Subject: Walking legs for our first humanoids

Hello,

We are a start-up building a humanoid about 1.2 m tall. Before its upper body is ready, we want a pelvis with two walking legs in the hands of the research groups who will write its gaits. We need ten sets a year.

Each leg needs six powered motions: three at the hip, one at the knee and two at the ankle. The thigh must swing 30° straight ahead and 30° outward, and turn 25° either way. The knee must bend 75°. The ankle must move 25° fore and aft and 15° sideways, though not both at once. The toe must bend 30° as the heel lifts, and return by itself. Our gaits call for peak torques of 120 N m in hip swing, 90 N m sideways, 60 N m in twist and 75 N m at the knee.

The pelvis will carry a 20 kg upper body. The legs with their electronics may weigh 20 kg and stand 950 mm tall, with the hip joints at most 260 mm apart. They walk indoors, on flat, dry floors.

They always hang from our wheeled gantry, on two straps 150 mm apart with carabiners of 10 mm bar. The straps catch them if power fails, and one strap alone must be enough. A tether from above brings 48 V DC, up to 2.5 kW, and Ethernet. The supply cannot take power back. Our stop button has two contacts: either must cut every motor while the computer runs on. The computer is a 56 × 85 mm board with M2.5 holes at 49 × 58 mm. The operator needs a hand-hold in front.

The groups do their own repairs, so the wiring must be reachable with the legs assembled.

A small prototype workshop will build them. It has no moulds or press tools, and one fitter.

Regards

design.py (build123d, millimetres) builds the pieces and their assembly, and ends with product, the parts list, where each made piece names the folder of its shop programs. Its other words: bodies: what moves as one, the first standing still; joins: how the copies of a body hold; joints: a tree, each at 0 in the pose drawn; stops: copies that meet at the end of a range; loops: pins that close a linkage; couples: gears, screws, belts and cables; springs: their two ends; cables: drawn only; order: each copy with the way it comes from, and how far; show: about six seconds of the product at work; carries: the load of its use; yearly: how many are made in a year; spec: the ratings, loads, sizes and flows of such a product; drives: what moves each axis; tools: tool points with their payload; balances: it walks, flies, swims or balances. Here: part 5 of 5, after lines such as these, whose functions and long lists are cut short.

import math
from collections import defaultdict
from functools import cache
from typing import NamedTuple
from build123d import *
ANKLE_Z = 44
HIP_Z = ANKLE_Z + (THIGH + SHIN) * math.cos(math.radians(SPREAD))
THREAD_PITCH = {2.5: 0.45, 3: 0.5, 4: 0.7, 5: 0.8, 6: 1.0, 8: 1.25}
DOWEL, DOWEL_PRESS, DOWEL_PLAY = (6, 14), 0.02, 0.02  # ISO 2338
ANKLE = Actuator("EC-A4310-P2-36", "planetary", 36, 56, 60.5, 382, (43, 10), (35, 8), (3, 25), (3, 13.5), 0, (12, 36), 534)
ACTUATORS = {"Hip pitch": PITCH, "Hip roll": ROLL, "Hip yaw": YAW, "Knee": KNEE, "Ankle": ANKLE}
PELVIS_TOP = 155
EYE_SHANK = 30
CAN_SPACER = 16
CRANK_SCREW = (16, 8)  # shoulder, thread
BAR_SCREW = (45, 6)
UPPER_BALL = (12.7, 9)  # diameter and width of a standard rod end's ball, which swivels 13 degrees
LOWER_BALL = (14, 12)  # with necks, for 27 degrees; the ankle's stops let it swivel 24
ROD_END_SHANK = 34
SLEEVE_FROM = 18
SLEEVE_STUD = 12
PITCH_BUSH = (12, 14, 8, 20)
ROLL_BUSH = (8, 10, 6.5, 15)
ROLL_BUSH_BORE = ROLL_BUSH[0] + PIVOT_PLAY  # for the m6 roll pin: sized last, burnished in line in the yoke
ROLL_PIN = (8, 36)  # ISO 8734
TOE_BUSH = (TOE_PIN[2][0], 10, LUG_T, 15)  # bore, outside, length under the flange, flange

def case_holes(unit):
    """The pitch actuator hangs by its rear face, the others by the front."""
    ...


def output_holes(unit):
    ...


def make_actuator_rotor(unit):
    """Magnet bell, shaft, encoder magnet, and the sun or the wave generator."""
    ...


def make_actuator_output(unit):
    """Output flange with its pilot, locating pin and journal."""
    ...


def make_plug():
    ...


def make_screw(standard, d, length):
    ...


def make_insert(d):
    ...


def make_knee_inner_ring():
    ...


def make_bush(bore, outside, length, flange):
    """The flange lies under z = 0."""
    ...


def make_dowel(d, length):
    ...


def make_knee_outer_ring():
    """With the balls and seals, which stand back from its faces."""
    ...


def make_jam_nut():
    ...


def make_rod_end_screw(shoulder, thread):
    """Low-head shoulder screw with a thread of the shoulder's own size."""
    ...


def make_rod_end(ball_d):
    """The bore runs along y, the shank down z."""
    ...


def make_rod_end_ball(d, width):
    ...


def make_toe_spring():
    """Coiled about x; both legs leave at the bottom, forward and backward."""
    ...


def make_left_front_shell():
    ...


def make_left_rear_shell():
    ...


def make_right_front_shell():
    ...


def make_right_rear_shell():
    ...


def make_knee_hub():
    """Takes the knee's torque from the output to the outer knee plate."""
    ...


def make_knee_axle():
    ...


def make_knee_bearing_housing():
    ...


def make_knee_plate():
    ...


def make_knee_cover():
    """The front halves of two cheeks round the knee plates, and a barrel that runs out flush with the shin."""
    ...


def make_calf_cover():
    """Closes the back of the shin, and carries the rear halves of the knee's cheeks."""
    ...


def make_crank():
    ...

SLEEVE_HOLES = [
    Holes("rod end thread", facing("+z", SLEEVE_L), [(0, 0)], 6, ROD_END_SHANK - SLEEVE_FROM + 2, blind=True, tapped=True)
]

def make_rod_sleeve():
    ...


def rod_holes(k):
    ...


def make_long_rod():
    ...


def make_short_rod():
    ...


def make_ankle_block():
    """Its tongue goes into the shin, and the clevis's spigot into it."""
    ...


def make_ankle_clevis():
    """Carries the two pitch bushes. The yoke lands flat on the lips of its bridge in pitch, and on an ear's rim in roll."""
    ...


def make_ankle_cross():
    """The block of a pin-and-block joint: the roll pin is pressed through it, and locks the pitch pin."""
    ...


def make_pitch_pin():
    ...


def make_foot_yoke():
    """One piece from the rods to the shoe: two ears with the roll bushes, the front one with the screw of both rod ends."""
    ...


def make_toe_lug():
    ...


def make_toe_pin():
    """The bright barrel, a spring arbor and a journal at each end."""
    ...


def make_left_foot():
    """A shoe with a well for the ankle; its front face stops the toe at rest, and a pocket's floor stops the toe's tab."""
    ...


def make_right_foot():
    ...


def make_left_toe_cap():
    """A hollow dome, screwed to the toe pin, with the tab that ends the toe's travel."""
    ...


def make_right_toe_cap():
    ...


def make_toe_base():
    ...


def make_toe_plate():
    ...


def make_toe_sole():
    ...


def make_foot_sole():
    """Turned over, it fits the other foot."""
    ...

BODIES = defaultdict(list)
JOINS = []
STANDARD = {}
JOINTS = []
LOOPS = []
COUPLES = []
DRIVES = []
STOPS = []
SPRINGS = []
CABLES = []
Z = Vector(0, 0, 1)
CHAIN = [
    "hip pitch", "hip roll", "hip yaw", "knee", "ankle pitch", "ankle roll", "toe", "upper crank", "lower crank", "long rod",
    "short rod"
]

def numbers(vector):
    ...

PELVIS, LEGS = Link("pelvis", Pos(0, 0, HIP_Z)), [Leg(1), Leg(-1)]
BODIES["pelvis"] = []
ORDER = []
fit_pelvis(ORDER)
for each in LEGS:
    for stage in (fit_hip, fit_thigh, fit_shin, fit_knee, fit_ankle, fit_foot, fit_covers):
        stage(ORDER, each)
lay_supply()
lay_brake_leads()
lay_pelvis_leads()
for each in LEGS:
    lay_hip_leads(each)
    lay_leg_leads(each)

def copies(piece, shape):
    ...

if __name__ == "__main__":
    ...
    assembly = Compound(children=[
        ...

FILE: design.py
        *copies("Ankle output", make_actuator_output(ANKLE)),  # Ankle output
        *copies("Ankle rotor", make_actuator_rotor(ANKLE)),  # Ankle rotor
        *copies("End plug", make_plug()),  # End plug
        *copies("Ankle clevis", make_ankle_clevis()),  # Ankle clevis
        *copies("Pitch bush", make_bush(*PITCH_BUSH)),  # Pitch bush
        *copies("Ankle block", make_ankle_block()),  # Ankle block
        *copies("Knee hub", make_knee_hub()),  # Knee hub
        *copies("Knee axle", make_knee_axle()),  # Knee axle
        *copies("Knee bearing housing", make_knee_bearing_housing()),  # Knee bearing housing
        *copies("Knee bearing outer ring", make_knee_outer_ring()),  # Knee bearing outer ring
        *copies("Knee bearing inner ring", make_knee_inner_ring()),  # Knee bearing inner ring
        *copies("Knee plate", make_knee_plate()),  # Knee plate
        *copies("Foot yoke", make_foot_yoke()),  # Foot yoke
        *copies("Ankle cross", make_ankle_cross()),  # Ankle cross
        *copies("Pitch pin", make_pitch_pin()),  # Pitch pin
        *copies("Roll bush", make_bush(ROLL_BUSH_BORE, *ROLL_BUSH[1:])),  # Roll bush
        *copies("Roll pin", make_dowel(*ROLL_PIN)),  # Roll pin
        *copies("Crank", make_crank()),  # Crank
        *copies("Long rod", make_long_rod()),  # Long rod
        *copies("Rod sleeve", make_rod_sleeve()),  # Rod sleeve
        *copies("Upper rod end", make_rod_end(UPPER_BALL[0])),  # Upper rod end
        *copies("Upper rod end ball", make_rod_end_ball(*UPPER_BALL)),  # Upper rod end ball
        *copies("Lower rod end", make_rod_end(LOWER_BALL[0])),  # Lower rod end
        *copies("Lower rod end ball", make_rod_end_ball(*LOWER_BALL)),  # Lower rod end ball
        *copies("Jam nut M6", make_jam_nut()),  # Jam nut M6
        *copies("Crank screw", make_rod_end_screw(*CRANK_SCREW)),  # Crank screw
        *copies("Bar screw", make_rod_end_screw(*BAR_SCREW)),  # Bar screw
        *copies("Dowel 6x14", make_dowel(*DOWEL)),  # Dowel 6x14
        *copies("Short rod", make_short_rod()),  # Short rod
        *copies("Left foot", make_left_foot()),  # Left foot
        *copies("Left toe cap", make_left_toe_cap()),  # Left toe cap
        *copies("Toe plate", make_toe_plate()),  # Toe plate
        *copies("Toe base", make_toe_base()),  # Toe base
        *copies("Toe sole", make_toe_sole()),  # Toe sole
        *copies("Toe pin", make_toe_pin()),  # Toe pin
        *copies("Toe spring", make_toe_spring()),  # Toe spring
        *copies("Toe lug", make_toe_lug()),  # Toe lug
        *copies("Toe bush", make_bush(*TOE_BUSH)),  # Toe bush
        *copies("Foot sole", make_foot_sole()),  # Foot sole
        *copies("Left rear shell", make_left_rear_shell()),  # Left rear shell
        *copies("Left front shell", make_left_front_shell()),  # Left front shell
        *copies("Knee cover", make_knee_cover()),  # Knee cover
        *copies("Calf cover", make_calf_cover()),  # Calf cover
        *copies("Bright crank", make_crank()),  # Bright crank
        *copies("Right foot", make_right_foot()),  # Right foot
        *copies("Right toe cap", make_right_toe_cap()),  # Right toe cap
        *copies("Right rear shell", make_right_rear_shell()),  # Right rear shell
        *copies("Right front shell", make_right_front_shell()),  # Right front shell
        *copies("Black cap screw M3x10", make_screw("ISO4762", 3, 10)),  # Black cap screw M3x10
        *copies("Black cap screw M3x8", make_screw("ISO4762", 3, 8)),  # Black cap screw M3x8
        *copies("Black cap screw M5x16", make_screw("ISO4762", 5, 16)),  # Black cap screw M5x16
        *copies("Black cap screw M6x20", make_screw("ISO4762", 6, 20)),  # Black cap screw M6x20
        *copies("Button screw M4x12", make_screw("ISO7380", 4, 12)),  # Button screw M4x12
        *copies("Cap screw M2.5x6", make_screw("ISO4762", 2.5, 6)),  # Cap screw M2.5x6
        *copies("Cap screw M3x10", make_screw("ISO4762", 3, 10)),  # Cap screw M3x10
        *copies("Cap screw M3x12", make_screw("ISO4762", 3, 12)),  # Cap screw M3x12
        *copies("Cap screw M3x16", make_screw("ISO4762", 3, 16)),  # Cap screw M3x16
        *copies("Cap screw M3x6", make_screw("ISO4762", 3, 6)),  # Cap screw M3x6
        *copies("Cap screw M3x8", make_screw("ISO4762", 3, 8)),  # Cap screw M3x8
        *copies("Cap screw M4x12", make_screw("ISO4762", 4, 12)),  # Cap screw M4x12
        *copies("Cap screw M4x14", make_screw("ISO4762", 4, 14)),  # Cap screw M4x14
        *copies("Cap screw M4x16", make_screw("ISO4762", 4, 16)),  # Cap screw M4x16
        *copies("Cap screw M4x18", make_screw("ISO4762", 4, 18)),  # Cap screw M4x18
        *copies("Cap screw M4x8", make_screw("ISO4762", 4, 8)),  # Cap screw M4x8
        *copies("Cap screw M5x16", make_screw("ISO4762", 5, 16)),  # Cap screw M5x16
        *copies("Cap screw M5x20", make_screw("ISO4762", 5, 20)),  # Cap screw M5x20
        *copies("Cap screw M8x25", make_screw("ISO4762", 8, 25)),  # Cap screw M8x25
        *copies("Countersunk screw M3x10", make_screw("ISO10642", 3, 10)),  # Countersunk screw M3x10
        *copies("Countersunk screw M3x16", make_screw("ISO10642", 3, 16)),  # Countersunk screw M3x16
        *copies("Countersunk screw M3x8", make_screw("ISO10642", 3, 8)),  # Countersunk screw M3x8
        *copies("Countersunk screw M4x12", make_screw("ISO10642", 4, 12)),  # Countersunk screw M4x12
        *copies("Countersunk screw M4x14", make_screw("ISO10642", 4, 14)),  # Countersunk screw M4x14
        *copies("Countersunk screw M4x8", make_screw("ISO10642", 4, 8)),  # Countersunk screw M4x8
        *copies("Countersunk screw M5x14", make_screw("ISO10642", 5, 14)),  # Countersunk screw M5x14
        *copies("Countersunk screw M5x16", make_screw("ISO10642", 5, 16)),  # Countersunk screw M5x16
        *copies("Insert M2.5", make_insert(2.5)),  # Insert M2.5
        *copies("Insert M3", make_insert(3)),  # Insert M3
        *copies("Insert M4", make_insert(4)),  # Insert M4
        *copies("Insert M5", make_insert(5)),  # Insert M5
    ])

BLACK = "#26282b plastic"
ORANGE = "#c98f3c anodised"
COPPER = "#b8743a anodised"
MADE = {
    **dict.fromkeys(
        [
            "Pelvis frame", "Rack base", "Rack deck", "Rack roof", "Cord grip", "Thigh frame", "Left front shell",
            "Left rear shell", "Right front shell", "Right rear shell", "Knee cover", "Shin frame", "Calf cover", "Left foot",
            "Right foot", "Left toe cap", "Right toe cap", "Toe base", "Tether clamp", "Lead guide", "Left lead holder",
            "Right lead holder"
        ],
        ("PA12", BLACK)
    ),
    **dict.fromkeys(
        [
            "Left outer thigh plate", "Left inner thigh plate", "Right outer thigh plate", "Right inner thigh plate", "Knee plate",
            "Crank", "Ankle block"
        ],
        ("aluminium 7075-T6", COPPER)
    ),
    "Knee buffer": ("TPE", "black rubber"),
    **dict.fromkeys(
        ["Knee hub", "Knee axle", "Knee bearing housing", "Toe lug", "Toe pin", "Bright crank", "Eye bar"],
        ("aluminium 7075-T6", "aluminium")
    ),
    **dict.fromkeys(["Hip mount", "Heat spreader", "Thigh block", "Motor carrier"], ("aluminium 6061-T6", "aluminium")),
    **dict.fromkeys(["Long rod", "Short rod", "Foot yoke"], ("aluminium 7075-T6", "#26282b anodised")),
    **dict.fromkeys(["Roll bracket", "Ankle clevis", "Ankle cross"], ("alloy steel 42CrMo4", "blackened steel")),
    "Pitch pin": ("alloy steel 42CrMo4", "steel"),
    **dict.fromkeys(["Foot sole", "Toe sole"], ("rubber NR", "#55585a rubber")),
    **dict.fromkeys(["Power board", "CAN board"], ("FR4", "#1d3b2a plastic")),
    "Pitch bracket": ("aluminium 7075-T6", "#8f9193 anodised"),
    **dict.fromkeys(["Pelvis plate", "Rear pelvis plate"], ("aluminium 6061-T6", ORANGE)),
    "Computer rail": ("PA12", "#e8752a plastic"),
    "Rod sleeve": ("stainless steel 303", "stainless steel"),
    **dict.fromkeys(["Toe plate", "Resistor guard"], ("aluminium 5052-H32", "aluminium")),
}
# An actuator's parts: their share of its mass in a planetary and in a strain wave unit, and their finish
ACTUATOR_PARTS = {
    "case": (0.315, 0.32, "black paint"), "stator": (0.21, 0.2, "copper"), "rotor": (0.14, 0.24, "steel"),
    "gear": (0.18, 0.085, "steel"), "bearing": (0.06, 0.05, "steel"), "output": (0.08, 0.09, "aluminium"),
    "driver": (0.015, 0.015, "#1d5b3a plastic")
}


def thread(male, d, start, end):
    return {"male": male, "d": d, "pitch": THREAD_PITCH[d], "from": numbers(start), "to": numbers(end)}


def threads(*patterns):
    return [
        thread(False, h.d, a.position, b.position)
        for h in patterns if h.tapped for a, b in zip(h.face.spots(h.points), h.face.spots(h.points, h.depth))
    ]


def bought(name, material, finish, grams, *listed):
    return {
        "bought": name, "material": material, "finish": finish, "grams": grams
    } | ({"threads": list(listed)} if listed else {})


def actuator_piece(unit, part):
    share, finish = ACTUATOR_PARTS[part][unit.gearing != "planetary"], ACTUATOR_PARTS[part][2]
    listed = threads(case_holes(unit)) if part == "case" else threads(output_holes(unit)) if part == "output" else []
    material = "aluminium 7075-T6" if part in ("case", "output") else "FR4" if part == "driver" else "steel"
    return bought(
        f"Encos {unit.code} actuator, 48 V, {unit.gearing} reducer {unit.ratio}:1, CAN driver and two encoders", material, finish,
        round(unit.grams * share), *listed
    )


CONVERTER_NAME = "step-down converter 48 V to 5 V 10 A"
ROD_ENDS = {
    "Upper": "rod end M6 male, bore 6, 13 degrees of swivel, 7 kN static",
    "Lower": "high-misalignment rod end M6 male, bore 6, 27 degrees of swivel, 7 kN static",
}
PIECES = {
    **{
        name: {"folder": name.lower().replace(" ", "_").removeprefix("bright_"), "material": material, "finish": finish}
        for name, (material, finish) in MADE.items()
    },
    **{f"{kind} {part}": actuator_piece(unit, part) for kind, unit in ACTUATORS.items() for part in ACTUATOR_PARTS},
    **STANDARD,
    "Lock nut M6": {"bought": "ISO7040 M6"},
    "Jam nut M6": {"bought": "ISO4035 M6", "finish": "blackened steel"},
    "Dowel 6x14": {"bought": "ISO2338 6x14"},
    **dict.fromkeys(["Cable tie", "Wide cable tie"], bought("cable tie 2.5x100", "PA6", "black plastic", 0.3)),
    "Grommet": bought("grommet for a 10 mm hole in a 5 mm panel, bore 6.5", "rubber EPDM", "black rubber", 0.6) | {"flexible": True},
    "Brake resistor": bought("wire-wound resistor 4.7 ohm 50 W, HS50 housing", "aluminium 6063-T6", "#b9a05a anodised", 32),
    "Thermostat": bought("thermal cut-out KSD-01F, TO-220, opens at 70 C, 250 V 1.5 A", "PBT-GF30", "black plastic", 2),
    "Gap filler": bought("two-part silicone gap filler, 3.6 W/mK, insulating, 10 ml", "silicone", "#7fa6c9 rubber", 30),
    "Knee bearing outer ring": {"bought": "BEARING 6805"},
    "Knee bearing inner ring": {"bought": "BEARING 6805"},
    "Pitch bush": bought("flanged steel-backed PTFE bush 12x14x9, flange 20x1, 140 MPa running", "steel", "steel", 4),
    "Roll bush": bought(
        f"flanged steel-backed PTFE bush 8x10x7.5, flange 15x1, 140 MPa running, burnished to {ROLL_BUSH_BORE:g} after pressing",
        "steel", "steel", 2
    ),
    "Roll pin": bought("hardened and ground dowel pin 8x36, ISO 8734", "bearing steel 100Cr6", "steel", 14),
    **{
        name: bought(
            f"low-head shoulder screw 6x{shoulder} M6, class 12.9", "steel", "steel", grams,
            thread(True, 6, -Z * shoulder, -Z * (shoulder + length))
        )
        for name, (shoulder, length), grams in (("Crank screw", CRANK_SCREW, 6), ("Bar screw", BAR_SCREW, 12))
    },
    **{
        f"{level} rod end": bought(name, "steel", "stainless steel", 14, thread(True, 6, Z * (4 - SLEEVE_FROM), -Z * ROD_END_SHANK))
        for level, name in ROD_ENDS.items()
    },
    **{f"{level} rod end ball": bought(name, "steel", "stainless steel", 6) for level, name in ROD_ENDS.items()},
    "Toe bush": bought("flanged polymer bush 8x10x7, flange 15x1", "acetal (POM)", "#c9c9c4 plastic", 0.3),
    "Toe spring": bought(
        "torsion spring, wire 1.5, 13 mean diameter, 3 turns, legs 20, fitted with 15 degrees of preload", "spring steel",
        "steel", 2
    ) | {"flexible": True},

    "Handle": bought("bridge handle, 104 centres", "PA6-GF30", BLACK, 38),
    "Warning label": bought(
        "self-adhesive warning sign 80x30x0.5: keep hands off the hips until the legs hang still without power",
        "aluminium 5052-H32", "#f0b429 anodised", 3
    ),
    "Lifting eye": bought(
        "lifting eye bolt M8x30, long neck, 140 kg", "stainless steel 304", "stainless steel", 68,
        thread(True, 8, Z * 0, -Z * EYE_SHANK)
    ),
    "Plug": bought("XT30 2+2 plug, right-angled, 15 A, 30 A peak", "PA6", "black plastic", 3),
    "End plug": bought("XT30 2+2 plug with 120 ohm CAN terminator", "PA6", "black plastic", 3),
    "XT60 socket": bought("XT60 socket with shrouded pins, in shrink sleeve, 30 A, 60 A peak", "PA6", "#d9453a plastic", 8),
    "XT60 plug": bought("XT60 plug with sunk contacts and its lead cover, 30 A, 60 A peak", "PA6", "#f0b429 plastic", 8),
    "Splice": bought("shrink sleeve 19, adhesive-lined, over two sleeved joints", "rubber EPDM", "black rubber", 3),
    "Computer": bought("Raspberry Pi 5 computer, 5 V 12 W", "FR4", "#2d6b45 plastic", 50),
    "Board spacer": bought(
        "hexagon spacer M2.5x16, male and female", "brass", "brass", 2, thread(True, 2.5, Z * 0, -Z * 6),
        thread(False, 2.5, Z * CAN_SPACER, Z * (CAN_SPACER - 7))
    ),
    "Converter": bought(CONVERTER_NAME, "FR4", "#22303c plastic", 55),
    "Converter heat sink": bought(CONVERTER_NAME, "aluminium 6063-T6", "aluminium", 18),
    "Converter capacitor": bought(CONVERTER_NAME, "aluminium 6063-T6", "#2b7f86 plastic", 3),
    "Inertial sensor": bought("six-axis inertial sensor module, I2C, 3.3 V", "FR4", "#c9ccd0 plastic", 3),
}
PIECES["Long rod"]["threads"], PIECES["Short rod"]["threads"] = threads(*rod_holes(0)), threads(*rod_holes(1))
PIECES["Rod sleeve"]["threads"] = [thread(True, 6, -Z * 2, -Z * SLEEVE_STUD), *threads(*SLEEVE_HOLES)]

UPPER_BODY_KG = 20
POSTURES = {
    "stand": (0, 0, 0, 0, 0, 0, 0),
    "lift": (-41, -8, -16, 58, -14, 0, 0),
    "reach": (-31, -4, -16, 10, -8, 0, 0),
    "push": (20, -2, 14, 24, 10, 0, -30),
    "high": (-61, -10, -14, 80, 15, 0, 0),
    "aside": (0, 22, 10, 12, 0, 14, 0),
}
WALK = [
    ("lift", "stand", 0.7), ("reach", "push", 0.6), ("stand", "lift", 0.7), ("push", "reach", 0.6), ("high", "stand", 0.9),
    ("aside", "stand", 0.8), ("stand", "aside", 0.9), ("stand", "stand", 0.8)
]


def place_in_chain(joint):
    name = joint["name"].split(" ", 1)[1]
    return CHAIN.index(name) if name in CHAIN else len(CHAIN)


def posture(leg, name):
    return {leg.joint(joint): angle for joint, angle in zip(CHAIN, POSTURES[name])}


product = {
    "name": "V0 bipedal robot legs",
    "yearly": 10,
    "pieces": PIECES,
    "bodies": BODIES,
    "joins": JOINS,
    "joints": sorted(JOINTS, key=place_in_chain),
    "loops": LOOPS,
    "couples": COUPLES,
    "stops": STOPS,
    "springs": SPRINGS,
    "drives": DRIVES,
    # Rails: the tether brings 48 V, 52 A with all twelve motors at their rating, to a Y under the pelvis, and an XT60 a leg takes
    # it to the power board. From there:
    #   a motor rail a leg, 48 V 26 A, through two transistor switches in series, 3 W each; each of them starts it softly.
    #   Gap filler and the heat spreader take their heat to the pelvis plates;
    #   two feeds a leg from that rail, each with a 15 A blade fuse for its 15 A XT30 plugs and its cores of 1.5 mm2. The
    #   controller holds a feed to 13 A over a stride; its drivers' limit of 25 A, for a push-off, is under the plugs' 30 A peak;
    #   the brake resistor under its guard on the rear plate, through a slow 4 A fuse. A chopper switches it across the rails
    #   from 54 V, when the motors feed back; the thermostat beside it reaches the stop circuit by its twin lead;
    #   logic rail, 48 V 2 A, fused, to the converter, whose 5 V 10 A (red and black leads) feeds the CAN board and the computer;
    #   sensor rail, 3.3 V 0.3 A, from the CAN board's regulator.
    # Each of the twelve motors has its driver and both its encoders inside its actuator; there are no brakes and no fans.
    # A leg's upper feed, with a CAN pair from the CAN board, reaches hip pitch and hip roll. Its lower feed takes the pair on
    # from the pitch actuator's rear plug to hip yaw, the knee and both ankle drivers, and ends in a terminator.
    # The inertial sensor reaches the computer's I2C by its four thin leads and the CAN board.
    # The CAN board's own processor passes on the motors' commands. It is to hold them within the hips' combined limits, which
    # are still to be written and tried.
    # The stop and start buttons hang on the white lead of the tether, outside the robot. Each of the stop's two contacts holds
    # one switch of both rails on, so that either cuts all twelve drives. Either contact, or the thermostat at 70 C, also drops
    # a relay, which keeps the drives off until start is pressed.
    # The status lead tells the computer, through the CAN board, whether each switch has opened.
    "cables": CABLES,
    "order": ORDER,
    "balances": True,
    "tools": [
        {"on": "Pelvis frame-1", "at": [0, 0, round(HIP_Z + PELVIS_TOP, 1)], "payload_kg": UPPER_BODY_KG},
        *[
            {"on": f"Foot sole-{k}", "at": numbers(leg.foot.point(-Z * ANKLE_Z)), "payload_kg": 0}
            for k, leg in enumerate(LEGS, 1)
        ],
    ],
    "carries": [{"on": ["Pelvis frame-1"], "newtons": round(9.81 * UPPER_BODY_KG)}],
    "spec": {
        "grams": 16000,
        "volts": 48,
        "watts": 2500,
        "loads": [
            {"joint": LEGS[0].joint(kind.lower()), "newton_metres": unit.torque[1]}
            for kind, unit in ACTUATORS.items() if unit is not ANKLE
        ],
    },
    "show": [{"move": posture(LEGS[0], left) | posture(LEGS[1], right), "seconds": seconds} for left, right, seconds in WALK],
}
